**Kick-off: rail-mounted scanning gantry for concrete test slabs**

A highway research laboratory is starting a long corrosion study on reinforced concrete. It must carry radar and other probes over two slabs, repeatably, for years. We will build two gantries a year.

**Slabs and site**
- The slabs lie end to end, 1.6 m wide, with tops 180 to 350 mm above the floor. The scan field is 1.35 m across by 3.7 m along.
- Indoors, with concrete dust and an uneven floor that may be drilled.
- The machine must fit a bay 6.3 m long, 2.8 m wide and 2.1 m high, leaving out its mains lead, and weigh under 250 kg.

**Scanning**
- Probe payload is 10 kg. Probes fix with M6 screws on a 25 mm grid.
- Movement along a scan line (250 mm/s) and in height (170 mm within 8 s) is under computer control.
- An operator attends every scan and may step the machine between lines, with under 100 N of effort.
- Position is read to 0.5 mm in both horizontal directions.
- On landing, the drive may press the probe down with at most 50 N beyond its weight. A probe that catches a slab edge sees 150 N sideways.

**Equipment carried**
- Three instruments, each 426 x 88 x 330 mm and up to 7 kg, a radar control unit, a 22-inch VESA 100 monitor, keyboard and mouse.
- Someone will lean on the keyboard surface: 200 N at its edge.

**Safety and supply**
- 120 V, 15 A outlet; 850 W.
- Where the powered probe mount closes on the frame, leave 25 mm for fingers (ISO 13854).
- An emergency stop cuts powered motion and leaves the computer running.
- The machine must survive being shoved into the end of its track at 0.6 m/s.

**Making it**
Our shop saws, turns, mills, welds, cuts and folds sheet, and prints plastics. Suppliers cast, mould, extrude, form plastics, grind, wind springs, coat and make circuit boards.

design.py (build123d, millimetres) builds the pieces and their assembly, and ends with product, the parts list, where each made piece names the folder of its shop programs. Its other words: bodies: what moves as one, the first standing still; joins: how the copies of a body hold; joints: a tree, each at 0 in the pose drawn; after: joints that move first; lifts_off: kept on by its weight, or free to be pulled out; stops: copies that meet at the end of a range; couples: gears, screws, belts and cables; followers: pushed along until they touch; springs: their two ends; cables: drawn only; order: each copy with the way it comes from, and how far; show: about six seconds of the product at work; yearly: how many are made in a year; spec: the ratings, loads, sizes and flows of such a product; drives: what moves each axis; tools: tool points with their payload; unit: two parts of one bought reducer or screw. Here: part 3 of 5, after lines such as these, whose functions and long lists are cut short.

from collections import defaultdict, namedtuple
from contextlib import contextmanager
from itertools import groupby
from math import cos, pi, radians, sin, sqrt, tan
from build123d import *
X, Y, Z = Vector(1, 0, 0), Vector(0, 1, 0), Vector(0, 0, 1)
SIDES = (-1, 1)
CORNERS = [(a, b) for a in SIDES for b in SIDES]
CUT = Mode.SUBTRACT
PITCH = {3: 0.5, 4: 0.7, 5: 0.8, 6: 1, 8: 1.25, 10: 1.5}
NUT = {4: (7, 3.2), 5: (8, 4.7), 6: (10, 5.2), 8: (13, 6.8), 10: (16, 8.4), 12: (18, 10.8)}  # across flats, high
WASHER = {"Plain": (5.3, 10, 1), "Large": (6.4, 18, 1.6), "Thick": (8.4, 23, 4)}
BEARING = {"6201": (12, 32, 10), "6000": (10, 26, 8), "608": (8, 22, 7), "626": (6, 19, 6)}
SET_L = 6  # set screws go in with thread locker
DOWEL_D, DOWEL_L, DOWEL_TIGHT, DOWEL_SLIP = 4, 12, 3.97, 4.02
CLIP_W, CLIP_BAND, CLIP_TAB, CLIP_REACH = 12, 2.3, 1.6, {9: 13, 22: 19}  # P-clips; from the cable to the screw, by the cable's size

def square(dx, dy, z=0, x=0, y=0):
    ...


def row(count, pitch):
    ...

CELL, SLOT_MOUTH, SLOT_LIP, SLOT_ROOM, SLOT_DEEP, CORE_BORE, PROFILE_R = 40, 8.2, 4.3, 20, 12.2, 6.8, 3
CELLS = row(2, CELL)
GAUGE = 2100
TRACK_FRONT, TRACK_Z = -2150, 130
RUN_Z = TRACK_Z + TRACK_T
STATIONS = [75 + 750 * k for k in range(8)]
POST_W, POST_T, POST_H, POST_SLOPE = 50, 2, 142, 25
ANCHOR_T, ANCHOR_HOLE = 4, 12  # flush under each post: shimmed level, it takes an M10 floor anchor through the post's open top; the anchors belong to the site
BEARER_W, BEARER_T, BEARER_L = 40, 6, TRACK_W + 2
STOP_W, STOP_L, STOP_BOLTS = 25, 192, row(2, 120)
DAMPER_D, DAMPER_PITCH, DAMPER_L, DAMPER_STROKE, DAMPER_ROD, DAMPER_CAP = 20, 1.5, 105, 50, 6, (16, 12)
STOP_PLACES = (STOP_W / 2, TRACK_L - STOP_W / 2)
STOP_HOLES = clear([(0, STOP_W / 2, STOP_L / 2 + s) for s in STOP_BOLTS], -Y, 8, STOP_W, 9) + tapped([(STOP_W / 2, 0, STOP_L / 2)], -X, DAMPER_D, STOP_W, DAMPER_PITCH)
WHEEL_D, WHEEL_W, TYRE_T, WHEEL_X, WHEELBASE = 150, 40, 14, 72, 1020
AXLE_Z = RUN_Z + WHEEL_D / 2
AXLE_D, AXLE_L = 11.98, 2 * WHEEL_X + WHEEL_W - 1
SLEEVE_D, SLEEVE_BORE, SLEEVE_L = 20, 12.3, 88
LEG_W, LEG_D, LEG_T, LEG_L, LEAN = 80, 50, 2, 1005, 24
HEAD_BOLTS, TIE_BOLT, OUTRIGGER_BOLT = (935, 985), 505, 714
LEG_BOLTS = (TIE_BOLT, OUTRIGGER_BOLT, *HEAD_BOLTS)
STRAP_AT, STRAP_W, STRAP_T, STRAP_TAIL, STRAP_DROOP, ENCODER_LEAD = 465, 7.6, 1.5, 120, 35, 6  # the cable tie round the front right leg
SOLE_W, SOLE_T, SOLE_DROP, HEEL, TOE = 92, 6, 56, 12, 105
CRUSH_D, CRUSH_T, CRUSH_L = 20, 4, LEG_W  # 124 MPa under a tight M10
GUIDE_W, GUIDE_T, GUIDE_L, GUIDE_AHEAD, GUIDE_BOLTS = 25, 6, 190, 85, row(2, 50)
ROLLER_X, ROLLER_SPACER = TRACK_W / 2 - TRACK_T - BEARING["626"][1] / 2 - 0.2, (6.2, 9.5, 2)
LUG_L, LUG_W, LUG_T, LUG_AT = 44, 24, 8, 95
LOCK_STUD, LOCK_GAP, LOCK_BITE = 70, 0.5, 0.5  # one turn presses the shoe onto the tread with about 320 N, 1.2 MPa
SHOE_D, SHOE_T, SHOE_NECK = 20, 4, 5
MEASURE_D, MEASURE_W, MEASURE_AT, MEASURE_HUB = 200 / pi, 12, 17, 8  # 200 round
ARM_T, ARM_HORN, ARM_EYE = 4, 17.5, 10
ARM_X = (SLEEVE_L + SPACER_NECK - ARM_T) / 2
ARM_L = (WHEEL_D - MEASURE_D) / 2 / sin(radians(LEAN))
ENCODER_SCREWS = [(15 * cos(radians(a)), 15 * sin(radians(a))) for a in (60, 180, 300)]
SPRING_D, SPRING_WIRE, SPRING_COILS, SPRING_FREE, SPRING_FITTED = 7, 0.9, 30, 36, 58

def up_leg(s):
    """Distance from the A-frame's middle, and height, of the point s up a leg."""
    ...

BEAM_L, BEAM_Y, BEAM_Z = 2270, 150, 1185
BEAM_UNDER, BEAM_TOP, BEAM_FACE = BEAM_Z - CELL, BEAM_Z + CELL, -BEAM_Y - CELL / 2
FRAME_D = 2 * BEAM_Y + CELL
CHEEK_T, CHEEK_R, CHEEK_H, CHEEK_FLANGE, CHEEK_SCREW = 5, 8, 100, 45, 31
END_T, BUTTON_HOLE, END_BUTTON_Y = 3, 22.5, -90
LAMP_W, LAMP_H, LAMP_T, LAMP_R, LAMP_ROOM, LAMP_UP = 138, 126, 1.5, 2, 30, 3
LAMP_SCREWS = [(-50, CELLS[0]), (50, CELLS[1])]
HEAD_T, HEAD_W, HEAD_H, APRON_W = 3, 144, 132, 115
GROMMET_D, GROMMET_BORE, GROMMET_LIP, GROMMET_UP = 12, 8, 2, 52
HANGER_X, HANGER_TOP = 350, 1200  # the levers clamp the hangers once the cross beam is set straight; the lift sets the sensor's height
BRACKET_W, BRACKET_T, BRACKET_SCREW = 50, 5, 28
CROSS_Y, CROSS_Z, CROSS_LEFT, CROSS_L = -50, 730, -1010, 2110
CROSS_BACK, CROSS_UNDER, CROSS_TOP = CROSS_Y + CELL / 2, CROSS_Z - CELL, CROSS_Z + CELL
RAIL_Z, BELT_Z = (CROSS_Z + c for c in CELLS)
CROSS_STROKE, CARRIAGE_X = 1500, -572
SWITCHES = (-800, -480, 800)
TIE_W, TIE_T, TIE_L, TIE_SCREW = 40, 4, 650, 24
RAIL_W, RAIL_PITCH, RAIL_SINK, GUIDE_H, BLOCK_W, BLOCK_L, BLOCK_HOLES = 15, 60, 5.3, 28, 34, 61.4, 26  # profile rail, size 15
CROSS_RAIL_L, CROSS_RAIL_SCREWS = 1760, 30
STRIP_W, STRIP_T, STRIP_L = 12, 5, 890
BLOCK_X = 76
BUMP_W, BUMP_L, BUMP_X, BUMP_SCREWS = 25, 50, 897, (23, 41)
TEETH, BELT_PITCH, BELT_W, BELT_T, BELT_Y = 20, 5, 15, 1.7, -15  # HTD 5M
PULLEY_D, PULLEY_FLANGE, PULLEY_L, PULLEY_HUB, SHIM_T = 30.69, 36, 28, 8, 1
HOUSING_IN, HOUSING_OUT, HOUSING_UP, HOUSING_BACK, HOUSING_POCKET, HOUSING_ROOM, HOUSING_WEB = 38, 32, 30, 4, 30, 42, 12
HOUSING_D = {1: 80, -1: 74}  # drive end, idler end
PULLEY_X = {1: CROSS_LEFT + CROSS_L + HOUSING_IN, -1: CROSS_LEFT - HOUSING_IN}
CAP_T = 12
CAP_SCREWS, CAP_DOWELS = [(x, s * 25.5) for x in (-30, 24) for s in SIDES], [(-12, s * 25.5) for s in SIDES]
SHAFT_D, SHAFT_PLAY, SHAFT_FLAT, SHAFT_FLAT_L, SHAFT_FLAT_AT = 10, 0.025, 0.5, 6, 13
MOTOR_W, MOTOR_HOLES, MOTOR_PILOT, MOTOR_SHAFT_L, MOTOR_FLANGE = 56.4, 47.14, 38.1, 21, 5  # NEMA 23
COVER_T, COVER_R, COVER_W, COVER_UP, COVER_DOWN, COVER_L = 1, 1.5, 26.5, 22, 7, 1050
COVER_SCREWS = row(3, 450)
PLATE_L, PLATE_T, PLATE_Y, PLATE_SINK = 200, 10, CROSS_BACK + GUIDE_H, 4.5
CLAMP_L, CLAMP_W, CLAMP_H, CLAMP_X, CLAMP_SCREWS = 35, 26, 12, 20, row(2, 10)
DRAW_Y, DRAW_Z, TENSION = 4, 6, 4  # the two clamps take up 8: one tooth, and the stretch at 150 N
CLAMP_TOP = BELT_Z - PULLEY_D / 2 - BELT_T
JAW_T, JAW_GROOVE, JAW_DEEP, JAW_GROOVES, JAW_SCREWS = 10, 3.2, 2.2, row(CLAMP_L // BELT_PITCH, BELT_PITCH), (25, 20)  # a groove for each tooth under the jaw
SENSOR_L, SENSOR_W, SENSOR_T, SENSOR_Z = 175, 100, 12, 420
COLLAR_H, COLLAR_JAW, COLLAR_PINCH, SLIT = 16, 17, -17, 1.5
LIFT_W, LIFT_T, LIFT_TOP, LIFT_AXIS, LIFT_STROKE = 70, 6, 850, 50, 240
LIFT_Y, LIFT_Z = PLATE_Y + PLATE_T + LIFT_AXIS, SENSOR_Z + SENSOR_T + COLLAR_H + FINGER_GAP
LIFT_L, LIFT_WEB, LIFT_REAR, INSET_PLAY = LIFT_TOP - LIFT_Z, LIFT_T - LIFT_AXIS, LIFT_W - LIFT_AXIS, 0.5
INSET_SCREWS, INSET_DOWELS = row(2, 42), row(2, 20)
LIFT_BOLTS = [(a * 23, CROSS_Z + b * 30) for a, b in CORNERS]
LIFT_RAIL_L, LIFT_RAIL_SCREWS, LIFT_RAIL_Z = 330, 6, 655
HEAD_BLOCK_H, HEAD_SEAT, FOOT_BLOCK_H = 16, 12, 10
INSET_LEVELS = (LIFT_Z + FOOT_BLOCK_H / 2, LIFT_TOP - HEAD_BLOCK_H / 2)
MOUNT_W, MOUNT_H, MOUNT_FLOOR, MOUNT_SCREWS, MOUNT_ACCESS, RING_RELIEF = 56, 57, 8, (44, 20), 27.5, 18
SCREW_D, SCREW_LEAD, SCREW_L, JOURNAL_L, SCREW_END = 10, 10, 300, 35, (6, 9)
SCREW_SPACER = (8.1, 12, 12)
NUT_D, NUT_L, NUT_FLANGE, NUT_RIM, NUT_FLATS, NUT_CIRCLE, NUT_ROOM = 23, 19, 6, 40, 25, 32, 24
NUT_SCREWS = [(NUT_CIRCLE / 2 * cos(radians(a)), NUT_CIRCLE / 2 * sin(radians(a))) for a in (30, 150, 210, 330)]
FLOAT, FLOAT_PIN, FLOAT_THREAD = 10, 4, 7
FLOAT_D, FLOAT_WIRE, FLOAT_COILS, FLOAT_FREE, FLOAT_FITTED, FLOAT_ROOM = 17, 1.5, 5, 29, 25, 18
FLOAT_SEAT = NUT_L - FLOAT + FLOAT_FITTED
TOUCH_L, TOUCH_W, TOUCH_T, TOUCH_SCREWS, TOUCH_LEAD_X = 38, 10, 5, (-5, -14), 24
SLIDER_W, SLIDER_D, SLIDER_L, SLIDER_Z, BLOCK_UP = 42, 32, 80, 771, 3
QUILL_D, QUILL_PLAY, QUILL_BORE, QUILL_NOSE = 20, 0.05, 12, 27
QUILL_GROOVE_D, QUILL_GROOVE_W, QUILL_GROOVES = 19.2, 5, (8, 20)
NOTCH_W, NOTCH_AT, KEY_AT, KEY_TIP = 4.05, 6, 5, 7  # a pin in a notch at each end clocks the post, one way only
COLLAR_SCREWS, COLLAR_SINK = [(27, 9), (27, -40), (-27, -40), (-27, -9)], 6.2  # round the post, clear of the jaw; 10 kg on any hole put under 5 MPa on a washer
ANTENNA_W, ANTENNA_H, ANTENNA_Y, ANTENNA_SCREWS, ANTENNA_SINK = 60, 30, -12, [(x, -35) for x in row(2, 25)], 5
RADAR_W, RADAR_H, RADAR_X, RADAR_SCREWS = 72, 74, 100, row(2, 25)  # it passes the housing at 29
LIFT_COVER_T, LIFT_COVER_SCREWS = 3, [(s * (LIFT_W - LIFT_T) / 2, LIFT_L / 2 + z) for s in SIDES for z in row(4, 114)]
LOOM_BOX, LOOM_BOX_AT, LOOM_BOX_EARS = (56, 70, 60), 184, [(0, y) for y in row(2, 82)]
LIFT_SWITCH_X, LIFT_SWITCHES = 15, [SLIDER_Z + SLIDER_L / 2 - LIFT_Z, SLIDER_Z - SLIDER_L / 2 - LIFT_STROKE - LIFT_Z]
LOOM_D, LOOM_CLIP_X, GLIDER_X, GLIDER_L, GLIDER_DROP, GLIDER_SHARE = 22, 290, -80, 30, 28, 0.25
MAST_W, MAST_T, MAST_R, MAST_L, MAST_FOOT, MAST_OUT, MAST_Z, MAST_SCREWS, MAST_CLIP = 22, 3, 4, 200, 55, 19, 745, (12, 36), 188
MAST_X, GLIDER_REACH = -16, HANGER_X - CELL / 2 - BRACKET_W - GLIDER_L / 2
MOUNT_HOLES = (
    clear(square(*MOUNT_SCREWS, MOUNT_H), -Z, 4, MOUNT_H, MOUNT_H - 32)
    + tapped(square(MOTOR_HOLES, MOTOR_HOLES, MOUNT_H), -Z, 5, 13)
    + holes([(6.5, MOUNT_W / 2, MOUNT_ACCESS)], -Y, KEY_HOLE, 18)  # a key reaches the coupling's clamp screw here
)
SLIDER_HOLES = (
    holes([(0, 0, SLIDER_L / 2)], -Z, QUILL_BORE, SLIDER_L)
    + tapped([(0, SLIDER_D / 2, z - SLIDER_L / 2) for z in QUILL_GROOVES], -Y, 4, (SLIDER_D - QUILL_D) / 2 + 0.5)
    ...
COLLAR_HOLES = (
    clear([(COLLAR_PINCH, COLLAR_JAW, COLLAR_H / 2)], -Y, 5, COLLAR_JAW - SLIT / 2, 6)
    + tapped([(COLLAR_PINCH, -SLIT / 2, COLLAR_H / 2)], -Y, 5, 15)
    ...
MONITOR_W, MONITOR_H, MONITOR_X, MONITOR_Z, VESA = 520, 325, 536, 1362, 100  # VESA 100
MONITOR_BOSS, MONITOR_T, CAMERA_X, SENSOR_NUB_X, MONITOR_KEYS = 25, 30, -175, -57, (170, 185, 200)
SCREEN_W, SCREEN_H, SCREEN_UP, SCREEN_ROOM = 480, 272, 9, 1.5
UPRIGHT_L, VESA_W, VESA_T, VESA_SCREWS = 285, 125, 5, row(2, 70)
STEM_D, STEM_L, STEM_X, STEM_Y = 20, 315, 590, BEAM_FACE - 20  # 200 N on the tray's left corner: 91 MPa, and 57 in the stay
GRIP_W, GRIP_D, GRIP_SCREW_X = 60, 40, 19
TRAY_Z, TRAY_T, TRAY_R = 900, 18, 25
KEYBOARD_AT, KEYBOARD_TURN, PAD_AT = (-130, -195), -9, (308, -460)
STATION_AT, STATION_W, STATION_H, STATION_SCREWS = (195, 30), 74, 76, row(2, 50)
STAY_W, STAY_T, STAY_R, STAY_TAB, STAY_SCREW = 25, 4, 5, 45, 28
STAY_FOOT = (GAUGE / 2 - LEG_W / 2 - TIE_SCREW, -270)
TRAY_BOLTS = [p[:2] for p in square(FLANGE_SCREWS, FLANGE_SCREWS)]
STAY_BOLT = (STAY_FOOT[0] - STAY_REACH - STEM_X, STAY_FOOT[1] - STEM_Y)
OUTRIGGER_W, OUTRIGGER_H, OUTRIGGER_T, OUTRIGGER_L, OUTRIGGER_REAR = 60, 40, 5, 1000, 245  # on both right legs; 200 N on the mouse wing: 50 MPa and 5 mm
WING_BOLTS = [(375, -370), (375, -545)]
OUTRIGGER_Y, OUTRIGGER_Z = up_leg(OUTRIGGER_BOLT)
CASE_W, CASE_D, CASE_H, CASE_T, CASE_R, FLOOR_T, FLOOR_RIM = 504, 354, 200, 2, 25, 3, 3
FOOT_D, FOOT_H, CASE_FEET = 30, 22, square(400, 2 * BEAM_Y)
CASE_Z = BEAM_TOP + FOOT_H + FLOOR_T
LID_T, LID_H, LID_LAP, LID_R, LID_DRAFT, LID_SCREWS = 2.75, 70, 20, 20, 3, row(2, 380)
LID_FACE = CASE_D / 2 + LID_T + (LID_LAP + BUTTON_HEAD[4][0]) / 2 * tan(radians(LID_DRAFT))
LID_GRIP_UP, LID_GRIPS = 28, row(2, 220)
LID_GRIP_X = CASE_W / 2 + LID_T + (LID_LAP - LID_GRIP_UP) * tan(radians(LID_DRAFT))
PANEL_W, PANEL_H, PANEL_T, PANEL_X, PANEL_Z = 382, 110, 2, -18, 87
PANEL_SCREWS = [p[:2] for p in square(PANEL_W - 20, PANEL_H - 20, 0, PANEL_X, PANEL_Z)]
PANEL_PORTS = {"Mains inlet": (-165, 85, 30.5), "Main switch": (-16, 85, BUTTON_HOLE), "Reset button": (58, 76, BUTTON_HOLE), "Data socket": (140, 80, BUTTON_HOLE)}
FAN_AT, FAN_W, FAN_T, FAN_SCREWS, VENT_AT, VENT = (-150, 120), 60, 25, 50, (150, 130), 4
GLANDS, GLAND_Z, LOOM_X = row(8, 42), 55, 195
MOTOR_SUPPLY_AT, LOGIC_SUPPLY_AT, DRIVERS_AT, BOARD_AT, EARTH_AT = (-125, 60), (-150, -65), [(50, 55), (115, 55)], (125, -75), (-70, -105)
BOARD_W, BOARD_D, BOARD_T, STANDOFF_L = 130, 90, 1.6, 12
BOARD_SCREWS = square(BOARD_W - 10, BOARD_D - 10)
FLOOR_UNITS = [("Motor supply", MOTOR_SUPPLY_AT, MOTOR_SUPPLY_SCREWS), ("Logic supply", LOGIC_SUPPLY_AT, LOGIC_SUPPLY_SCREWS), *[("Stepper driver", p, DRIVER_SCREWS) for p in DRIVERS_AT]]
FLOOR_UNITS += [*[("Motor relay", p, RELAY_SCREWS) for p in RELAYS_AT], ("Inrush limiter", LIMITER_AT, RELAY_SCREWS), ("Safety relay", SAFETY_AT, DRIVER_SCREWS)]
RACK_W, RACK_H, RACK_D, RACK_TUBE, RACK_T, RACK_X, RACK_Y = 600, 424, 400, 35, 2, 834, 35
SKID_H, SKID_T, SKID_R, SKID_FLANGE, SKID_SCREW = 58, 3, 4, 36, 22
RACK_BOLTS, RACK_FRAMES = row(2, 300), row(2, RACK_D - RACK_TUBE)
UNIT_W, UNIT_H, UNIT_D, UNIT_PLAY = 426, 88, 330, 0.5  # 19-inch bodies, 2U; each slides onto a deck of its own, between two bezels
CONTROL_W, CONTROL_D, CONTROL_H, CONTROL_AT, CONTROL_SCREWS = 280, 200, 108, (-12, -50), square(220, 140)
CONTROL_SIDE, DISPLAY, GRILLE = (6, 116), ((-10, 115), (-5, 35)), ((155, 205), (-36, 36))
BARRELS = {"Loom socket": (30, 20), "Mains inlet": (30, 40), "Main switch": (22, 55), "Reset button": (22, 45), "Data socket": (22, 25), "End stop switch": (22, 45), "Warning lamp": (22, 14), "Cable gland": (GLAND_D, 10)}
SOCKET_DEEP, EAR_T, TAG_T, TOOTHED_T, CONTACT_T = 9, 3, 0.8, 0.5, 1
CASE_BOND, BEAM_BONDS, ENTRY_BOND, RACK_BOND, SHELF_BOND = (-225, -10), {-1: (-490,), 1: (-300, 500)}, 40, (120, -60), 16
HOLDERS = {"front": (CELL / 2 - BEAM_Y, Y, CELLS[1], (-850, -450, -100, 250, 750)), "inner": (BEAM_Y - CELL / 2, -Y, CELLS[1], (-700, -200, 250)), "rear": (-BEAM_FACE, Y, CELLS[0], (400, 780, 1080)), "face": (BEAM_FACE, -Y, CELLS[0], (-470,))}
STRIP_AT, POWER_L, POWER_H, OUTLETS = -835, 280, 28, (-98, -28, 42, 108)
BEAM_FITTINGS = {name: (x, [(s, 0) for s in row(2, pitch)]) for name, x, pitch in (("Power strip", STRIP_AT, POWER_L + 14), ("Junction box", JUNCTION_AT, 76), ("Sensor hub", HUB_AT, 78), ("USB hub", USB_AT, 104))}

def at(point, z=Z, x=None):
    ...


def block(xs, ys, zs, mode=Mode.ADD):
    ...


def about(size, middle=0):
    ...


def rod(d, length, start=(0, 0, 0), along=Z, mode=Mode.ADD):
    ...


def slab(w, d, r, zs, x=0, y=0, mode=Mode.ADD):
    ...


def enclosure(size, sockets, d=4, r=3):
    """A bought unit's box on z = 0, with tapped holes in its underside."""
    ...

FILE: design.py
# Console and instruments


def make_monitor():
    """The origin is the middle of the VESA face; the screen looks along +z."""
    front = MONITOR_BOSS + MONITOR_T
    with BuildPart() as monitor:
        slab(MONITOR_W, MONITOR_H, 10, (MONITOR_BOSS, front))
        fillet(monitor.edges().group_by(Axis.Z)[0], 8)
        for z, w, h in ((0, 240, 160), (MONITOR_BOSS, 380, 220)):
            with BuildSketch(Plane.XY.offset(z)):
                RectangleRounded(w, h, 20)
        loft()
        block(about(SCREEN_W + 2 * SCREEN_ROOM), about(SCREEN_H + 2 * SCREEN_ROOM, SCREEN_UP), (front - 4, front), CUT)
        rod(12, 14, (SENSOR_NUB_X, MONITOR_H / 2, front - 10), Y)  # light sensor
        for x in MONITOR_KEYS:
            rod(8, 1.5, (x, 16 - MONITOR_H / 2, front))
        for p in square(VESA, VESA):
            rod(4, SOCKET_DEEP, p, mode=CUT)
    return monitor.part


def make_screen():
    with BuildPart() as screen:
        block(about(SCREEN_W), about(SCREEN_H, SCREEN_UP), about(2, MONITOR_BOSS + MONITOR_T - 3))
    return screen.part


def make_camera():
    with BuildPart() as camera:
        with BuildSketch(Plane.XZ) as side:
            Polygon((-30, 0), (30, 0), (30, 42), (0, 42), (-30, 14), align=None)
            fillet(side.vertices().filter_by(lambda v: v.Y > 1), 8)
        extrude(amount=11, both=True)
        rod(18, 5, (10, -11, 24), -Y)
    return camera.part


def make_keyboard():
    with BuildPart() as keyboard:
        slab(430, 155, 8, (0, 18))
        for x, columns in ((-68, 14), (100, 3), (170, 4)):
            with Locations((x, 0, 21)):
                with GridLocations(19, 21, columns, 6):
                    Box(16, 17, 6)
    return keyboard.part


def make_mouse_pad():
    with BuildPart() as pad:
        slab(160, 230, 15, (0, 4))
    return pad.part


def make_mouse():
    with BuildPart() as mouse:
        slab(62, 110, 28, (0, 34))
        fillet(mouse.edges().group_by(Axis.Z)[-1], 24)
        rod(18, 6, (-3, 25, 28), X)
    return mouse.part


def instrument():
    """A 2U body about its middle; gives the y of its front."""
    Box(UNIT_W, UNIT_D, UNIT_H)
    return -UNIT_D / 2


def make_acquisition_unit():
    with BuildPart() as unit:
        front = instrument()
        block((-170, 140), (front, front + 2), about(64), CUT)
        block(GRILLE[0], (front, front + 4), GRILLE[1], CUT)
    return unit.part


def make_fan_grille():
    (left, right), front = GRILLE[0], -UNIT_D / 2
    with BuildPart() as grille:
        block(GRILLE[0], (front, front + 4), GRILLE[1])
        for z in row(7, 9):
            block((left + 4, right - 4), (front, front + 3), about(5, z), CUT)
    return grille.part


def make_analyser():
    with BuildPart() as unit:
        front = instrument()
        block(DISPLAY[0], (front, front + 5), DISPLAY[1], CUT)
        for x in (-170, -120, 140):
            rod(16, 14, (x, front, -18), -Y)
        rod(34, 14, (175, front, 14), -Y)
        with Locations((50, front, -25)):
            with GridLocations(20, 1, 6, 1):
                Box(14, 6, 10)
    return unit.part


def make_analyser_display():
    with BuildPart() as glass:
        block(DISPLAY[0], (2 - UNIT_D / 2, 5 - UNIT_D / 2), DISPLAY[1])
    return glass.part


def make_computer():
    with BuildPart() as unit:
        front = instrument()
        block((55, 203), (front, front + 4), (10, 36), CUT)
        for x in row(14, 12):
            block(about(6, x - 110), (front, front + 5), about(60), CUT)
        for x in (30, 190):
            block(about(18, x), (front - 12, front), (-36, -4))
    return unit.part


def make_radar_control():
    with BuildPart() as unit:
        enclosure((CONTROL_W, CONTROL_D, CONTROL_H), CONTROL_SCREWS, r=6)
        fillet(unit.edges().group_by(Axis.Z)[-1], 3)
        block((-120, -35), (-CONTROL_D / 2, 3 - CONTROL_D / 2), (62, 86), CUT)
        for x in row(5, 28):
            rod(10, 4, (55 + x, -CONTROL_D / 2, 74), -Y)
    return unit.part


def make_control_side():
    thick, high = CONTROL_SIDE
    with BuildPart() as cheek:
        block(about(thick), about(CONTROL_D), (0, high))
        fillet(cheek.edges().filter_by(Axis.X).group_by(Axis.Z)[-1], 8)
    return cheek.part


# Where each copy goes, on which body, and in which order

PLACES, BODIES, JOINS, STEPS, STANDARD = defaultdict(list), defaultdict(list), [], [[]], {}
JOINTS, COUPLES, FOLLOWERS, SPRINGS = [], [], [], []
SCREW_NORMS = {"Cap": "ISO4762", "Button": "ISO7380", "Sunk": "ISO10642"}


def numbers(vector):
    return [round(v, 4) + 0.0 for v in vector]


def heading(place, own=Z):
    return (place * Pos(own)).position - place.position


def copy(piece, place, body):
    PLACES[piece].append(place)
    BODIES[body].append(f"{piece}-{len(PLACES[piece])}")
    return BODIES[body][-1]


def step(names, way, travel):
    STEPS[-1].append({"put": names, "from": numbers(way), "travel": travel})


def put(piece, places, body="gantry", way=None, travel=60, own=Z):
    """Puts copies in: from way, or else each along its own direction."""
    places, ways = places if isinstance(places, list) else [places], defaultdict(list)
    names = [copy(piece, place, body) for place in places]
    for name, place in zip(names, places):
        ways[tuple(numbers(way or heading(place, own)))].append(name)
    for direction, group in ways.items():
        step(group, direction, travel)
    return names


def put_unit(parts, place, way=None, travel=60):
    """Puts the parts of one bought unit in together; parts gives the body of each."""
    names = [copy(piece, place, body) for piece, body in parts.items()]
    step(names, way or heading(place), travel)
    return names


def put_bearing(kind, place, inner, outer, way=None):
    for part in ("Inner", "Outer"):
        STANDARD[f"{part} ring {kind}"] = {"bought": f"BEARING {kind}"}
    return put_unit({f"Inner ring {kind}": inner, f"Outer ring {kind}": outer}, place, way, 110)


def screws(kind, size, length, places, body="gantry", travel=0):
    STANDARD[name := f"{kind} screw M{size}x{length}"] = {"bought": f"{SCREW_NORMS[kind]} M{size}x{length}"}
    return put(name, places, body, travel=travel or length + 2)


def nuts(size, places, body="gantry", fine=False):
    STANDARD[name := f"Fine nut M{size}" if fine else f"Nut M{size}"] = {"bought": f"ISO4035 M{size}x1" if fine else f"ISO4032 M{size}"}
    return put(name, places, body, travel=28 if fine else 18)


def lock_nuts(size, places):
    STANDARD[name := f"Lock nut M{size}"] = {"bought": f"ISO7040 M{size}"}
    return put(name, places, travel=18)


def washers(kind, places, body="gantry"):
    """Gives the places on top of the washers."""
    put(f"{kind} washer", places, body, travel=20)
    return [p * Pos(Z * WASHER[kind][2]) for p in places]


def thread(size, start, along, length, male=False, pitch=None):
    return {"male": male, "d": size, "pitch": pitch or PITCH[size], "from": numbers(Vector(start)), "to": numbers(Vector(start) + along * length)}


def slot_nuts(size, points, face, slot=X, travel=BEAM_L):
    STANDARD[name := f"Slot nut M{size}"] = {"bought": f"T-slot nut for profile, slot 8, M{size}, steel", "material": "steel", "finish": "zinc steel", "grams": 10, "threads": [thread(size, (0, 0, -1.3), -Z, 9)]}
    return put(name, [at(p, face, slot) for p in points], way=slot, travel=travel)


def dowels(places, other, body="gantry", length=DOWEL_L):
    STANDARD[name := "Dowel" if length == DOWEL_L else f"Key pin {DOWEL_D}x{length}"] = {"bought": f"ISO2338 {DOWEL_D}x{length}"}
    join("press", put(name, places, body, travel=length + 4), other)


def join(how, names, other):
    JOINS.extend([name, other, how] for name in names)


def hinge(name, on, place, **more):
    JOINTS.append({"name": name, "type": "hinge", "on": on, "moves": name, "at": numbers(place.position), "axis": numbers(heading(place)), **more})


@contextmanager
def bench(name, way, travel):
    """What is put inside is built aside, and then brought in as one."""
    STEPS.append([])
    yield
    steps = STEPS.pop()
    STEPS[-1].append({"group": name, "steps": steps})
    step([f"@{name}"], way, travel)


def lay_track(side):
    track = Pos(side * GAUGE / 2, TRACK_FRONT, 0)
    for k, y in enumerate(STATIONS, 1):
        with bench(f"{HAND[side]} support {k}", Z, 200):
            bearer, = put("Support bearer", track * at((-BEARER_L / 2, y, TRACK_Z - BEARER_T / 2), X, Y), "tracks", Z)
            feet = [track * at((s * (BEARER_L + POST_W) / 2, y, 0), Z, s * X) for s in SIDES]
            posts = put("Support post", [foot * Pos(Z * ANCHOR_T) for foot in feet], "tracks", own=X)
            join("weld", posts, bearer)  # MIG fillets
            JOINS.extend([plate, post, "weld"] for plate, post in zip(put("Anchor plate", feet, "tracks", -Z), posts))
    put("Track", track * at((0, 0, TRACK_Z), Y, -X), "tracks", Z)
    screws("Button", 6, 10, [track * Pos(0, y, RUN_Z) for y in STATIONS], "tracks")
    stops = [track * at((-s * STOP_L / 2, y, RUN_Z + STOP_W / 2), s * X, s * Y) for s, y in zip((1, -1), STOP_PLACES)]
    put("Track stop", stops, "tracks", Z)
    screws("Cap", 8, 30, [track * Pos(x, y, RUN_Z + STOP_W - STOP_HOLES[0].sink) for x in STOP_BOLTS for y in STOP_PLACES], "tracks")
    nuts(8, [track * at((x, y, TRACK_Z), -Z) for x in STOP_BOLTS for y in STOP_PLACES], "tracks")
    for end, stop in zip(SIDES, stops):
        name, face = f"{END[end]} {HAND[side]} damper", stop * at(STOP_HOLES[-1].at, X, Y)
        _, plunger = put_unit({"Damper": "tracks", "Damper rod": name}, face, end * Y, DAMPER_L)
        put("Damper nut", face * at((0, 0, -STOP_W), -Z, Y), "tracks", travel=DAMPER_L)
        hinge(name, "tracks", at(face.position, end * Y), type="slide", range=[0, DAMPER_STROKE])
        FOLLOWERS.append({"joint": name, "between": [plunger, f"Sole-{len(FOLLOWERS) + 1}"], "toward": -1})


def fit_wheel(name, hub):
    """hub lies in the wheel's inner face and points outward."""
    wide = BEARING["6201"][2]
    with bench(name, heading(hub), 70):
        centre, tyre = put_unit({"Wheel centre": name, "Wheel tyre": name}, hub)
        join("press", put_bearing("6201", hub, "gantry", name, -heading(hub))[1:], centre)
        put("Bearing spacer", hub * Pos(Z * wide))
        join("press", put_bearing("6201", hub * Pos(Z * (WHEEL_W - wide)), "gantry", name)[1:], centre)
    screws("Button", 6, 12, washers("Large", [hub * Pos(Z * WHEEL_W)]))  # with thread locker
    hinge(name, "gantry", at((hub * Pos(Z * WHEEL_W / 2)).position, X))
    return tyre


def fit_measuring_wheel(leg):
    arm = leg * at((ARM_X, 0, 0), X, Y)
    encoder = arm * Pos(ARM_L, 0, ARM_T)
    with bench("measuring arm", X, 80):
        put("Encoder arm", arm, "measuring arm")
        put_unit({"Travel encoder": "measuring arm", "Encoder shaft": "measuring wheel"}, encoder)
        screws("Button", 3, 10, [encoder * at((x, y, -ARM_T), -Z) for x, y in ENCODER_SCREWS], "measuring arm")
        wheel, = put("Measuring wheel", encoder, "measuring wheel", own=-Z)
        put("Set screw", encoder * at((2.5 + SET_L, 0, MEASURE_HUB / 2 - MEASURE_AT), X), "measuring wheel")
    hinge("measuring arm", "gantry", arm * Pos(Z * ARM_T / 2), range=[0, 5])  # what an uneven track asks; off the track it swings further
    hinge("measuring wheel", "measuring arm", encoder * Pos(Z * -(MEASURE_AT + MEASURE_W / 2)))
    COUPLES.append({"follows": "measuring wheel", "drive": "travel", "between": [wheel, "Track-2"], "friction": True})
    spring = arm * at((-ARM_HORN, ARM_EYE / 2, ARM_T / 2), Y)
    name, = put("Arm spring", spring, way=heading(arm, -X))
    SPRINGS.append({"copy": name, "from": ["measuring arm", numbers(spring.position)], "to": ["gantry", numbers((spring * Pos(Z * SPRING_FITTED)).position)]})


def leg_place(side, end):
    return Pos(side * GAUGE / 2, end * WHEELBASE / 2, AXLE_Z) * Rot(0, 0, 90 + 90 * end) * Rot(-LEAN, 0, 0)


def build_leg(side, end):
    name, leg = f"{END[end]} {HAND[side]}", leg_place(side, end)
    foot = leg * Rot(LEAN, 0, 0) * Pos(0, 0, -SOLE_DROP)
    locked, measuring = side != end, (side, end) == (1, -1)
    with bench(f"{name} leg", Z, 100):
        tube, = put("Leg", leg)
        join("weld", put("Axle sleeve", leg * at((-SLEEVE_L / 2, 0, 0), X), travel=100), tube)  # TIG fillets
        join("weld", put("Sole", foot * Pos(0, 0, -SOLE_T), way=-Z), tube)
        if locked:
            join("weld", put("Lock lug", leg * Pos(LEG_W / 2, 0, LUG_AT), own=X), tube)
        if measuring:
            join("weld", put("Spring stud", leg * at((LEG_W / 2, -ARM_HORN, ARM_EYE / 2 + SPRING_FITTED + 2.5), X)), tube)  # stud weld
        join("weld", put("Crush sleeve", [leg * at((-CRUSH_L / 2, 0, s), X) for s in LEG_BOLTS], travel=100), tube)  # dressed flush
        join("press", put("Leg plug", leg * Pos(Z * LEG_L)), tube)
        if locked:
            lock, tip = f"{HAND[side]} lock", leg * Pos(WHEEL_X, 0, WHEEL_D / 2 + LOCK_GAP + SHOE_T)
            knob, = put("Lock knob", tip, lock)
            join("press", put("Lock shoe", tip, lock, own=-Z, travel=20), knob)
            hinge(lock, "gantry", leg * at((WHEEL_X, 0, LUG_AT + LUG_T / 2), -Z), type="screw", pitch=PITCH[6], range=[0, 360 * (LOCK_GAP + LOCK_BITE) / PITCH[6]])  # from free to locked
        put("Axle", leg * at((-AXLE_L / 2, 0, 0), X), travel=150)
        if measuring:
            fit_measuring_wheel(leg)
            STEPS[-1].append({"put": [copy("Cable tie", leg * Pos(Z * STRAP_AT), "gantry")], "in_place": "tied"})
            join("tie", ["Cable tie-1"], tube)
        put("Wheel spacer", [leg * at((s * SLEEVE_L / 2, 0, 0), s * X) for s in SIDES])
        for s in SIDES:
            wheel = f"{name} {'outer' if s * end != side else 'inner'} wheel"
            tyre = fit_wheel(wheel, leg * at((s * (WHEEL_X - WHEEL_W / 2), 0, 0), s * X))
            COUPLES.append({"follows": wheel, "drive": "travel", "between": [tyre, f"Track-{1 + (side > 0)}"], "friction": True})
        if side > 0:  # this side guides, the other floats
            put("Guide bar", foot * Pos(0, -GUIDE_AHEAD), way=heading(foot, -Y))
            screws("Button", 6, 12, [foot * Pos(x, -GUIDE_AHEAD, GUIDE_T) for x in GUIDE_BOLTS])
            for k, s in enumerate(SIDES, 1):
                roller, stud = f"{END[end]} roller {k}", foot * at((s * ROLLER_X, -GUIDE_AHEAD, 0), -Z)
                put("Roller spacer", stud)
                put_bearing("626", stud * Pos(Z * ROLLER_SPACER[2]), "gantry", roller)
                screws("Cap", 6, 25, stud * Pos(Z * (ROLLER_SPACER[2] + BEARING["626"][2])))
                lock_nuts(6, stud * at((0, 0, -GUIDE_T), -Z))
                hinge(roller, "gantry", stud * Pos(Z * (ROLLER_SPACER[2] + BEARING["626"][2] / 2)))  # it turns only while the gantry bears on that lip


def join_legs(side):
    middle = Pos(side * GAUGE / 2, 0, 0)
    put("Head cheek", [middle * at((s * LEG_W / 2, 0, BEAM_UNDER), -s * Y, s * X) for s in SIDES], own=X)
    put("Leg tie", middle * at((-side * LEG_W / 2, side * TIE_L / 2, CROSS_UNDER), -side * Y, -side * X), own=X)
    for stations, inner, outer in ((HEAD_BOLTS, CHEEK_T, CHEEK_T), ([TIE_BOLT], TIE_T, 0)):
        spots = [(end * y, z) for y, z in map(up_leg, stations) for end in SIDES]
        screws("Cap", 10, 100, [middle * at((-side * (LEG_W / 2 + inner), y, z), -side * X) for y, z in spots])
        nuts(10, [middle * at((side * (LEG_W / 2 + outer), y, z), side * X) for y, z in spots])


def build_pulley_end(end):
    name, piece = ("drive pulley", "Drive") if end > 0 else ("idler pulley", "Idler")
    housing, wide = Pos(PULLEY_X[end], HOUSING_BACK, BELT_Z), BEARING["6000"][2]
    put(f"{piece} housing", housing, way=end * X)
    screws("Cap", 8, 30, [housing * at((end * (HOUSING_WEB - HOUSING_IN), CROSS_Y - HOUSING_BACK, z), end * X) for z in (0, -CELL)], travel=100)
    front, _ = put_bearing("6000", housing * at((0, -HOUSING_POCKET - wide, 0), Y), name, "gantry")
    with bench(name, Y, 80):
        shaft, = put(f"{piece} shaft", housing * at((0, wide, 0), -Y, X), name)
        put("Pulley", housing * at((0, -SHIM_T, 0), -Y, X), name, Y)
        put("Set screw", housing * at((SHAFT_D / 2 - SHAFT_FLAT + SET_L, wide - SHAFT_FLAT_AT, 0), X), name)
        put("Shim", [housing * at((0, -SHIM_T, 0), Y), housing * at((0, SHIM_T - HOUSING_POCKET, 0), -Y)], name)
    rear, _ = put_bearing("6000", housing * at((0, 0, 0), Y), name, "gantry")
    join("glue", [front, rear], shaft)  # retaining compound
    hinge(name, "gantry", at((PULLEY_X[end], BELT_Y, BELT_Z), Y))


def close_pulley_end(end):
    housing = Pos(PULLEY_X[end], HOUSING_BACK, BELT_Z)
    dowels([housing * at((end * x, -DOWEL_L / 2, z), Y) for x, z in CAP_DOWELS], "Drive housing-1" if end > 0 else "Idler housing-1")
    put("Bearing cap", housing * at((0, CAP_T, 0), -Y, end * X), way=Y)
    screws("Cap", 4, 20, [housing * at((end * x, CAP_T, z), Y) for x, z in CAP_SCREWS])

def build_cross_axis():
    covers = [CROSS_LEFT + CROSS_L / 2 + x for x in row(2, COVER_L + 2)]
    with bench("cross axis", -X, 2400):
        put("Cross beam", at((CROSS_LEFT, CROSS_Y, CROSS_Z), X, Y))
        put("Nut strip", [at((x - STRIP_L / 2, CROSS_BACK - SLOT_LIP - STRIP_T / 2, RAIL_Z), X, -Z) for x in row(2, RAIL_PITCH * CROSS_RAIL_SCREWS / 2)], travel=CROSS_L)
        for s in SIDES:
            slot_nuts(5, [(s * (BUMP_X + x), CROSS_BACK, RAIL_Z) for x in BUMP_SCREWS], Y, s * X)
        slot_nuts(4, [(x + s, CROSS_BACK, BELT_Z) for x in covers for s in COVER_SCREWS], Y)
        slot_nuts(8, [(s * STAY_FOOT[0], CROSS_Y, CROSS_UNDER) for s in SIDES], -Z)
        runners = [at((CARRIAGE_X + s * BLOCK_X, CROSS_BACK, RAIL_Z), Y, X) for s in SIDES]
        step([copy("Cross rail", at((0, CROSS_BACK, RAIL_Z), Y, X), "gantry")], Y, 40)
        screws("Cap", 4, 20, [at((x, CROSS_BACK + RAIL_W - RAIL_SINK, RAIL_Z), Y) for x in row(CROSS_RAIL_SCREWS, RAIL_PITCH)])
        put("Cross block", runners, "carriage", -X, 600)
        bumps = [at((s * BUMP_X, CROSS_BACK + BUMP_W / 2, RAIL_Z), s * X, -s * Z) for s in SIDES]
        for s, bump in zip(SIDES, bumps):
            with bench(f"{HAND[s]} buffer", Y, 40):
                put("Buffer block", bump)
                put("Buffer", bump * Rot(180, 0, 0))
        screws("Cap", 5, 35, [bump * at((0, BUMP_W / 2, z), Y) for bump in bumps for z in BUMP_SCREWS])
        for end in (1, -1):
            build_pulley_end(end)
        STEPS[-1].append({"put": [copy("Belt", at((sum(PULLEY_X.values()) / 2, BELT_Y, BELT_Z), Y, X), "gantry")], "in_place": "threaded"})
        for end in (1, -1):
            close_pulley_end(end)
        flange = at((PULLEY_X[1], HOUSING_BACK - HOUSING_D[1], BELT_Z), Y, X)
        with bench("cross motor", -Y, 60):
            _, shaft = put_unit({"Cross motor": "gantry", "Cross rotor": "drive pulley"}, flange)
            hub, = put("Cross coupling", flange * at((0, 0, 36), -Z, Y), "drive pulley", Y)
        join("clamp", [shaft, "Drive shaft-1"], hub)
        screws("Cap", 5, 16, [flange * at(p, -Z) for p in square(MOTOR_HOLES, MOTOR_HOLES, -MOTOR_FLANGE)], travel=120)
        join("press", put("Hole plug", at((PULLEY_X[1] + HOUSING_OUT, CROSS_Y, BELT_Z), X), travel=20), "Drive housing-1")
        clamps = [Pos(CARRIAGE_X + s * CLAMP_X, BELT_Y, CLAMP_TOP) for s in SIDES]
        STEPS[-1].append({"put": [copy("Belt clamp", clamp, "carriage") for clamp in clamps], "path": [[0, 0, -2.5], [0, 60, 0]]})
        jaws = [clamp * at(Z * BELT_T, Z, s * X) for s, clamp in zip(SIDES, clamps)]
        with bench("belt jaws", Y, 50):
            put("Belt jaw", jaws, "carriage")
            screws("Cap", 4, 50, [jaw * at((CLAMP_L / 2, DRAW_Y, DRAW_Z), X) for jaw in jaws], "carriage")  # draw screws, reached between the belt's runs
        screws("Button", 3, 16, [clamp * Pos(p) for clamp in clamps for p in square(*JAW_SCREWS, BELT_T + JAW_T)], "carriage")
        put("Belt cover", [at((x, CROSS_BACK, BELT_Z), X, Y) for x in covers], way=Z)
        screws("Button", 4, 10, [at((x + s, CROSS_BACK + COVER_T, BELT_Z), Y) for x in covers for s in COVER_SCREWS])
        put("Carriage plate", at((CARRIAGE_X, PLATE_Y, CROSS_Z), Y, -X), "carriage")
        screws("Cap", 4, 10, [runner * Pos(p) for runner in runners for p in square(BLOCK_HOLES, BLOCK_HOLES, GUIDE_H + PLATE_T - PLATE_SINK)], "carriage")
        screws("Cap", 4, 12, [clamp * at((x, CLAMP_W / 2 + PLATE_T - PLATE_SINK, -CLAMP_H / 2), Y) for clamp in clamps for x in CLAMP_SCREWS], "carriage")
        switches = [at((x, CROSS_BACK, CROSS_Z), -Y) for x in SWITCHES]
        put("Cross switch", switches)
        put("Switch washer", [p * Pos(Z * CELL) for p in switches])
        nuts(12, [p * Pos(Z * (CELL + 3)) for p in switches], fine=True)
    screws("Cap", 8, 14, [at((s * STAY_FOOT[0], CROSS_Y, CROSS_UNDER - TIE_T), -Z) for s in SIDES])
    put("Hanger", [Pos(s * HANGER_X, CROSS_Y, CROSS_TOP) for s in SIDES])
    screws("Cap", 8, 100, washers("Thick", [at((s * HANGER_X, CROSS_Y, CROSS_UNDER), -Z) for s in SIDES]))
    for s in SIDES:
        slot_nuts(8, [(s * (HANGER_X - CELL / 2), CROSS_Y, BEAM_UNDER - BRACKET_SCREW)], -s * X, Z, 120)


def fit_p_clip(d, place, body="gantry"):
    put(f"P-clip {d}", place, body, travel=30)
    screws("Button", 5, 12, place * Pos(Z * CLIP_TAB), body)


def build_lift():
    axis, wide = Pos(CARRIAGE_X, LIFT_Y, 0), BEARING["608"][2]
    shoulder, slider = axis * Pos(Z * (LIFT_TOP - HEAD_SEAT)), axis * Pos(Z * SLIDER_Z)
    put("Lift housing", axis * Pos(0, -LIFT_AXIS, LIFT_Z), "carriage", Y)
    screws("Cap", 5, 16, [axis * at((x, LIFT_WEB, z), Y) for x, z in LIFT_BOLTS], "carriage")
    put("Lift rail", axis * at((0, LIFT_WEB, LIFT_RAIL_Z), Y, Z), "carriage", travel=80)
    screws("Cap", 4, 16, [axis * at((0, LIFT_WEB + RAIL_W - RAIL_SINK, LIFT_RAIL_Z + z), Y) for z in row(LIFT_RAIL_SCREWS, RAIL_PITCH)], "carriage")
    put("Lift block", slider * at((0, LIFT_WEB, BLOCK_UP), Y, Z), "sensor", Z, 130)
    top = slider * Pos(Z * SLIDER_L / 2)
    with bench("lift drive", Y, 100):
        put("Slider", slider, "sensor")
        dowels(slider * at((KEY_TIP, 0, QUILL_NOSE - KEY_AT - SLIDER_L / 2), X), "Slider-1", "sensor", SLIDER_W // 2 - KEY_TIP)
        touch = top * at((SLIDER_W / 2, 0, 0), X, Z)
        put("Touch switch", touch, "sensor")
        screws("Sunk", 3, 10, [touch * Pos(x, 0, TOUCH_T) for x in TOUCH_SCREWS], "sensor")
        floor = top * Pos(Z * -FLOAT_SEAT)
        spring, = put("Float spring", floor, "sensor")
        SPRINGS.append({"copy": spring, "from": ["sensor", numbers(floor.position)], "to": ["lift nut", numbers(floor.position + Z * FLOAT_FITTED)]})
        ball_nut, spindle = copy("Ball nut", top * Pos(Z * FLOAT), "lift nut"), copy("Ball screw", shoulder, "lift screw")
        step([ball_nut, spindle], Z, SCREW_L)
        put("Shoulder screw", [top * Pos(x, y, FLOAT + NUT_FLANGE) for x, y in NUT_SCREWS], "sensor", travel=30)
        put("Sensor post", axis * Pos(Z * (SENSOR_Z + SENSOR_T)), "sensor", -Z, 230)
        put("Set screw", [slider * at((0, QUILL_GROOVE_D / 2 + SET_L, z - SLIDER_L / 2), Y) for z in QUILL_GROOVES], "sensor")
        with bench("head block", Z, 80):
            head, = put("Head block", axis * Pos(Z * (LIFT_TOP - HEAD_BLOCK_H)), "carriage")
            join("glue", put("Top buffer", axis * at(Z * (LIFT_TOP - HEAD_BLOCK_H), -Z), "carriage"), head)
        for k in range(2):
            put_bearing("608", shoulder * Pos(Z * k * wide), "lift screw", "carriage")
        put("Screw spacer", shoulder * Pos(Z * 2 * wide), "lift screw")
        for z in (0, 4):  # the second nut locks the first
            nuts(8, shoulder * Pos(Z * (2 * wide + SCREW_SPACER[2] + z)), "lift screw", fine=True)
    screws("Cap", 4, 30, [slider * at((x, SLIDER_D / 2 - SLIDER_HOLES[-1].sink, z + BLOCK_UP), Y) for x, z, _ in square(BLOCK_HOLES, BLOCK_HOLES)], "sensor")
    with bench("foot block", -Z, 70):
        foot, = put("Foot block", axis * Pos(Z * LIFT_Z), "carriage")
        join("press", put("Post wiper", axis * Pos(Z * LIFT_Z), "carriage", -Z), foot)
        join("glue", put("Bottom buffer", axis * Pos(Z * (LIFT_Z + FOOT_BLOCK_H)), "carriage"), foot)
    for inset, z in zip((foot, head), INSET_LEVELS):
        dowels([axis * at((x, LIFT_WEB + DOWEL_L / 2, z), -Y) for x in INSET_DOWELS], inset, "carriage")
    screws("Button", 5, 16, [axis * at((x, -LIFT_AXIS, z), -Y) for x in INSET_SCREWS for z in INSET_LEVELS], "carriage")
    put("Motor mount", axis * Pos(Z * LIFT_TOP), "carriage")
    screws("Cap", 4, 40, [axis * Pos(p) for p in square(*MOUNT_SCREWS, LIFT_TOP + MOUNT_H - MOUNT_HOLES[0].sink)], "carriage")
    flange = axis * Pos(Z * (LIFT_TOP + MOUNT_H))
    with bench("lift motor", Z, 60):
        _, shaft = put_unit({"Lift motor": "carriage", "Lift rotor": "lift screw"}, flange * Rot(180, 0, 0))
        hub, = put("Lift coupling", shoulder * Pos(Z * (JOURNAL_L + 1)), "lift screw", -Z)
    join("clamp", [shaft, spindle], hub)
    screws("Cap", 5, 16, [flange * Pos(p) for p in square(MOTOR_HOLES, MOTOR_HOLES, MOTOR_FLANGE)], "carriage")
    hinge("lift screw", "carriage", shoulder)
    plate = axis * Pos(Z * SENSOR_Z)
    with bench("sensor holder", -Z, 90):
        put("Sensor plate", plate, "sensor")
        clamp = put("Post clamp", plate * Pos(Z * SENSOR_T), "sensor")
        dowels(plate * at((KEY_TIP, 0, SENSOR_T + KEY_AT), X), clamp[0], "sensor", LIFT_W // 2 - KEY_TIP)
        screws("Cap", 5, 16, washers("Plain", [plate * at((x, y, COLLAR_SINK), -Z) for x, y in COLLAR_SCREWS], "sensor"), "sensor")
        put("Antenna", plate, "sensor", -Z)
        screws("Cap", 4, 30, [plate * Pos(x, y, SENSOR_T + COLLAR_H - ANTENNA_SINK) for x, y in ANTENNA_SCREWS], "sensor")
        put("Radar head", plate * Pos(RADAR_X, 0, SENSOR_T), "sensor")
        screws("Button", 4, 20, [plate * at((RADAR_X, y, 0), -Z) for y in RADAR_SCREWS], "sensor")
    screws("Cap", 5, 25, plate * at((COLLAR_PINCH, COLLAR_JAW - COLLAR_HOLES[0].sink, SENSOR_T + COLLAR_H / 2), Y), "sensor")
    join("clamp", clamp, "Sensor post-1")
    cover = axis * at((0, LIFT_REAR, LIFT_Z), Y, -X)
    with bench("lift cover", Y, 40):
        put("Lift cover", cover, "carriage")
        put("Lift switch", [cover * Pos(-LIFT_SWITCH_X, y, -2.5) for y in LIFT_SWITCHES], "carriage")
        nuts(8, [cover * Pos(-LIFT_SWITCH_X, y, LIFT_COVER_T) for y in LIFT_SWITCHES], "carriage", fine=True)
        put("Loom box", cover * Pos(0, LOOM_BOX_AT, LIFT_COVER_T), "carriage")
        screws("Button", 3, 6, [cover * Pos(x, LOOM_BOX_AT + y, LIFT_COVER_T + EAR_T) for x, y in LOOM_BOX_EARS], "carriage")
    screws("Button", 3, 10, [cover * Pos(x, y, LIFT_COVER_T) for x, y in LIFT_COVER_SCREWS], "carriage")
    mast = axis * at((MAST_X, LIFT_REAR + LIFT_COVER_T, MAST_Z), -X, Z)
    with bench("loom mast", Y, 40):
        put("Loom mast", mast, "carriage")
        fit_p_clip(LOOM_D, mast * at((MAST_CLIP, MAST_OUT, 0), Y, -Z), "carriage")
        nuts(5, mast * at((MAST_CLIP, MAST_OUT - MAST_T, 0), -Y), "carriage")
    screws("Button", 4, 8, [mast * at((s, MAST_T, 0), Y) for s in MAST_SCREWS], "carriage")


def build_top_frame():
    cheeks = [s * GAUGE / 2 + e * (LEG_W / 2 + CHEEK_SCREW) for s, e in CORNERS]
    brackets = [s * (HANGER_X - CELL / 2 - BRACKET_SCREW) for s in SIDES]
    for end in SIDES:
        y = end * BEAM_Y
        with bench(f"{END[end]} beam", Z, 100):
            beam, = put("Top beam", at((-BEAM_L / 2, y, BEAM_Z), X, Y))
            if end > 0:
                put("Loom glider", at((GLIDER_X, y, BEAM_UNDER), -Z, X), "glider", X, BEAM_L)
            for s in SIDES:
                slot_nuts(8, [(x, y, BEAM_UNDER) for x in cheeks + brackets if s * x > 0], -Z, s * X)
            on_top = [(x, 6) for x, _, _ in CASE_FEET[::2]] + [(RACK_X + x - 2 * SKID_SCREW, 6) for x in RACK_BOLTS] + [(x, 4) for x in BEAM_BONDS[end]]
            on_top += [(x + s, 5) for x, ears in BEAM_FITTINGS.values() for s, _ in ears if end < 0]
            for size, same in groupby(sorted(on_top), lambda nut: nut[1]):
                slot_nuts(size, [(x, y, BEAM_TOP) for x, _ in same], Z)
            bonds = [at((x, y, BEAM_TOP), Z, -end * Y) for x in BEAM_BONDS[end]]
            put("Contact washer", bonds)
            put("Earth tag", [p * Pos(Z * CONTACT_T) for p in bonds])
            screws("Button", 4, 10, [p * Pos(Z * (CONTACT_T + TAG_T)) for p in bonds])
            for face, way, z, xs in HOLDERS.values():
                if face * end > 0:
                    join("clamp", put("Cable holder", [at((x, face, BEAM_Z + z), way, X) for x in xs], way=X, travel=BEAM_L), beam)
            if end > 0:
                for d, clip in BEAM_CLIPS.items():
                    slot_nuts(5, [clip.position], heading(clip))
                    fit_p_clip(d, clip)
            else:
                slot_nuts(8, [(MONITOR_X, BEAM_FACE, BEAM_Z + c) for c in CELLS], -Y)
                slot_nuts(6, [(STEM_X - GRIP_SCREW_X, BEAM_FACE, BEAM_Z + c) for c in CELLS], -Y)
                for s in SIDES:
                    slot_nuts(5, [(s * GAUGE / 2 + x, BEAM_FACE, BEAM_Z + z) for x, z in LAMP_SCREWS], -Y, s * X)
    put("Hanger bracket", [at((s * (HANGER_X - CELL / 2), s * FRAME_D / 2, BEAM_UNDER), -s * Y, -s * X) for s in SIDES], way=-Z)
    screws("Cap", 8, 16, [at((x, s * BEAM_Y, BEAM_UNDER - CHEEK_T), -Z) for x in cheeks + brackets for s in SIDES])
    put("Clamping lever", [at((s * (HANGER_X - CELL / 2 - BRACKET_T), CROSS_Y, BEAM_UNDER - BRACKET_SCREW), -s * X, -Z) for s in SIDES])
    left, right = (at((s * BEAM_L / 2, 0, BEAM_Z), s * X, s * Y) for s in SIDES)
    with bench("entry plate", -X, 60):
        put("Entry plate", left)
        fit_earth_stud(left * at((ENTRY_BOND, 0, 0), -Z, X), END_T)
    put("End plate", right)
    screws("Button", 8, 20, [plate * Pos(p) for plate in (left, right) for p in square(2 * BEAM_Y, CELL, END_T)])
    fit_in_panel({"Cable gland": "gantry"}, left * Pos(END_BUTTON_Y, 0, END_T), END_T)
    fit_in_panel({"End stop switch": "gantry", "End button": "gantry"}, right * Pos(END_BUTTON_Y, 0, END_T), END_T)
    for s in SIDES:
        head = at((s * GAUGE / 2, BEAM_FACE, BEAM_Z), -Y, X)
        put("Head plate", head)
        put("Grommet", head * Pos(0, GROMMET_UP, HEAD_T))
        put("Lamp spacer", [head * Pos(x, y, HEAD_T) for x, y in LAMP_SCREWS])
        with bench(f"{HAND[s]} lamp", -Y, 60):
            put("Lamp box", head * Pos(Z * HEAD_T))
            fit_in_panel({"Warning lamp": "gantry"}, head * Pos(0, LAMP_UP, HEAD_T + LAMP_ROOM + LAMP_T), LAMP_T)
        screws("Button", 5, 45, [head * Pos(x, y, HEAD_T + LAMP_ROOM + LAMP_T) for x, y in LAMP_SCREWS])
    for piece, (x, ears) in BEAM_FITTINGS.items():
        put(piece, Pos(x, -BEAM_Y, BEAM_TOP))
        screws("Button", 5, 12, [Pos(x + s, -BEAM_Y, BEAM_TOP + EAR_T) for s, _ in ears])
    for piece, outlets in (("Strip plug", OUTLETS[::3]), ("Adapter", OUTLETS[1:3])):
        join("press", put(piece, [Pos(STRIP_AT + x, -BEAM_Y, BEAM_TOP + POWER_H) for x in outlets]), "Power strip-1")


def fit_in_panel(parts, place, grip):
    """A fitting goes in from outside, and its ring nut holds it from behind."""
    names = put_unit(parts, place, travel=70)
    put(f"Ring nut M{BARRELS[next(iter(parts))][0]}", place * at((0, 0, -grip), -Z), travel=65)
    return names


def build_console():
    put("Monitor upright", Pos(MONITOR_X, BEAM_FACE - CELL / 2, BEAM_UNDER), way=-Y)
    screws("Cap", 8, 55, washers("Thick", [at((MONITOR_X, BEAM_FACE - CELL, BEAM_Z + c), -Y) for c in CELLS]))
    grip, tray = Pos(STEM_X, STEM_Y, BEAM_Z), Pos(STEM_X, STEM_Y, TRAY_Z)
    clamp = put("Stem clamp", grip, way=-Y)
    screws("Cap", 6, 50, [grip * at((-GRIP_SCREW_X, -GRIP_D / 2, z), -Y) for z in CELLS])
    with bench("keyboard tray", -Z, 75):
        flange, = put("Stem flange", tray)
        join("weld", put("Tray stem", tray * Pos(Z * SOLE_T)), flange)  # TIG fillet
        board, = put("Keyboard tray", tray * Pos(Z * -TRAY_T), way=-Z)
        screws("Button", 6, 35, [tray * Pos(x, y, SOLE_T) for x, y in TRAY_BOLTS])
        lock_nuts(6, washers("Large", [tray * at((x, y, -TRAY_T), -Z) for x, y in TRAY_BOLTS]))
        station = tray * Pos(STATION_AT)
        step([copy("Stop station", station, "gantry"), copy("Station button", station * Pos(Z * STATION_H), "gantry")], Z, 40)
        screws("Button", 4, 25, [station * at((x, 0, -TRAY_T), -Z) for x in STATION_SCREWS])
    put("Tray outrigger", at(((GAUGE - LEG_W) / 2, OUTRIGGER_REAR, TRAY_Z - TRAY_T), -Y, -X), way=-Z, travel=50)
    screws("Cap", 10, 100, [at(((GAUGE - LEG_W) / 2 - OUTRIGGER_T, s * OUTRIGGER_Y, OUTRIGGER_Z), -X) for s in SIDES])
    nuts(10, [at(((GAUGE + LEG_W) / 2, s * OUTRIGGER_Y, OUTRIGGER_Z), X) for s in SIDES])
    screws("Sunk", 6, 35, [tray * Pos(p) for p in WING_BOLTS])
    lock_nuts(6, [tray * at((x, y, -TRAY_T - OUTRIGGER_T), -Z) for x, y in WING_BOLTS])
    screws("Cap", 6, 35, [grip * at((GRIP_SCREW_X, -GRIP_D / 2, z), -Y) for z in CELLS])
    join("clamp", clamp, "Tray stem-1")
    put("Tray stay", at((*STAY_FOOT, CROSS_UNDER), Y, -X), way=-X)
    screws("Button", 6, 16, Pos(*STAY_FOOT, CROSS_UNDER + STAY_T))
    screws("Button", 6, 35, washers("Large", [tray * Pos(STAY_BOLT)]))
    lock_nuts(6, [at((*STAY_FOOT, CROSS_UNDER - TIE_T), -Z), tray * at((*STAY_BOLT, -TRAY_T - STAY_T), -Z)])
    plate = at((MONITOR_X, BEAM_FACE - CELL, MONITOR_Z), -Y, X)
    slot_nuts(5, [(plate * Pos(0, y)).position for y in VESA_SCREWS], -Y, Z, 130)
    put("Monitor plate", plate)
    screws("Sunk", 5, 16, [plate * Pos(0, y, VESA_T) for y in VESA_SCREWS])
    monitor, _ = put_unit({"Monitor": "gantry", "Screen": "gantry"}, plate * Pos(Z * VESA_T))
    screws("Button", 4, 12, [plate * at(p, -Z) for p in square(VESA, VESA)])
    join("glue", put("Camera", plate * at((CAMERA_X, MONITOR_H / 2, VESA_T + MONITOR_BOSS + MONITOR_T - 11), Y, X)), monitor)  # adhesive pad
    pad = put("Mouse pad", tray * Pos(PAD_AT))
    join("rests", put("Keyboard", tray * Pos(KEYBOARD_AT) * Rot(0, 0, KEYBOARD_TURN)) + pad, board)
    join("rests", put("Mouse", tray * Pos(*PAD_AT, 4)), pad[0])


def fit_earth_stud(inside, grip, travel=0):
    """Its toothed washers bite through the paint on both faces."""
    put("Toothed washer", [inside * at((0, 0, -grip), -Z), inside], travel=20)
    screws("Button", 4, 16, inside * at((0, 0, -grip - TOOTHED_T), -Z), travel=travel)
    nuts(4, inside * Pos(Z * TOOTHED_T))
    put("Earth tag", inside * Pos(Z * (TOOTHED_T + NUT[4][1])), travel=20)
    put("Toothed washer", inside * Pos(Z * (TOOTHED_T + NUT[4][1] + TAG_T)), travel=20)
    nuts(4, inside * Pos(Z * (2 * TOOTHED_T + NUT[4][1] + TAG_T)))


def build_case():
    case = Pos(0, 0, CASE_Z)
    front, rear = case * at((0, -CASE_D / 2, 0), -Y, X), case * at((0, CASE_D / 2, 0), Y, -X)
    put("Case foot", [Pos(x, y, BEAM_TOP) for x, y, _ in CASE_FEET])
    with bench("control case", Z, 300):
        floor, = put("Case floor", case)
        board, walls = case * Pos(*BOARD_AT, STANDOFF_L - FLOOR_T), []
        join("press", put("Standoff", [board * Pos(x, y, -STANDOFF_L) for x, y, _ in BOARD_SCREWS], way=-Z), floor)
        for s in SIDES:
            with bench(f"{END[s]} wall", Z, CASE_H):
                walls += put(f"Case {END[s]}", case * Pos(Z * CASE_H / 2))
                join("press", put("Clinch nut", [case * at((x, s * (CASE_D / 2 - CASE_T), CASE_H - LID_LAP / 2), -s * Y) for x in LID_SCREWS]), walls[-1])
        join("weld", walls, floor)  # TIG, stitched
        join("weld", walls[:1], walls[1])
        fit_earth_stud(case * at((*CASE_BOND, -FLOOR_T), -Z, Y), FLOOR_T)
        put("Case panel", front)
        fit_earth_stud(front * at((*PANEL_SCREWS[0], -CASE_T), -Z, X), PANEL_T + CASE_T)
        screws("Button", 4, 10, [front * Pos(x, z, PANEL_T) for x, z in PANEL_SCREWS[1:]])
        nuts(4, [front * at((x, z, -CASE_T), -Z) for x, z in PANEL_SCREWS[1:]])
        for piece, (x, z, _) in PANEL_PORTS.items():
            fit_in_panel({piece: "gantry", **({"Switch handle": "gantry"} if piece == "Main switch" else {})}, front * Pos(x, z, PANEL_T), PANEL_T + CASE_T)
        for x in GLANDS:
            fit_in_panel({"Cable gland": "gantry"}, rear * Pos(-x, GLAND_Z), CASE_T)
        fit_in_panel({"Loom socket": "gantry"}, rear * Pos(-LOOM_X, GLAND_Z), CASE_T)
        fan = case * at((FAN_AT[0], CASE_D / 2 - CASE_T, FAN_AT[1]), -Y, X)
        put("Fan", fan)
        screws("Button", 4, 35, [fan * at(p, -Z) for p in square(FAN_SCREWS, FAN_SCREWS, -CASE_T)])
        nuts(4, [fan * Pos(p) for p in square(FAN_SCREWS, FAN_SCREWS, FAN_T)])
        for piece, place, points in FLOOR_UNITS:
            unit, ears = case * Pos(place), "supply" not in piece
            put(piece, unit, travel=20)
            screws("Button", 4, 12 if ears else 8, [unit * at((x, y, -FLOOR_T), -Z) for x, y, _ in points])
            if ears:
                nuts(4, [unit * Pos(x, y, EAR_T) for x, y, _ in points])
        fit_earth_stud(case * Pos(EARTH_AT), FLOOR_T)
        put("Interface board", board, travel=20)
        screws("Button", 3, 8, [board * Pos(x, y, BOARD_T) for x, y, _ in BOARD_SCREWS])
    screws("Cap", 6, 35, [case * Pos(p) for p in CASE_FEET])
    lid = case * Pos(Z * (CASE_H - LID_LAP))
    put("Case lid", lid)
    join("glue", put("Lid grip", [lid * at((s * LID_GRIP_X, y, LID_GRIP_UP), (s, 0, tan(radians(LID_DRAFT))), Y) for s in SIDES for y in LID_GRIPS], travel=15), "Case lid-1")
    screws("Button", 4, 10, [case * at((x, s * LID_FACE, CASE_H - LID_LAP / 2), s * Y) for x in LID_SCREWS for s in SIDES])
    join("press", put("Mains plug", front * Pos(*PANEL_PORTS["Mains inlet"][:2], PANEL_T)), "Mains inlet-1")  # pushed in and locked by a twist
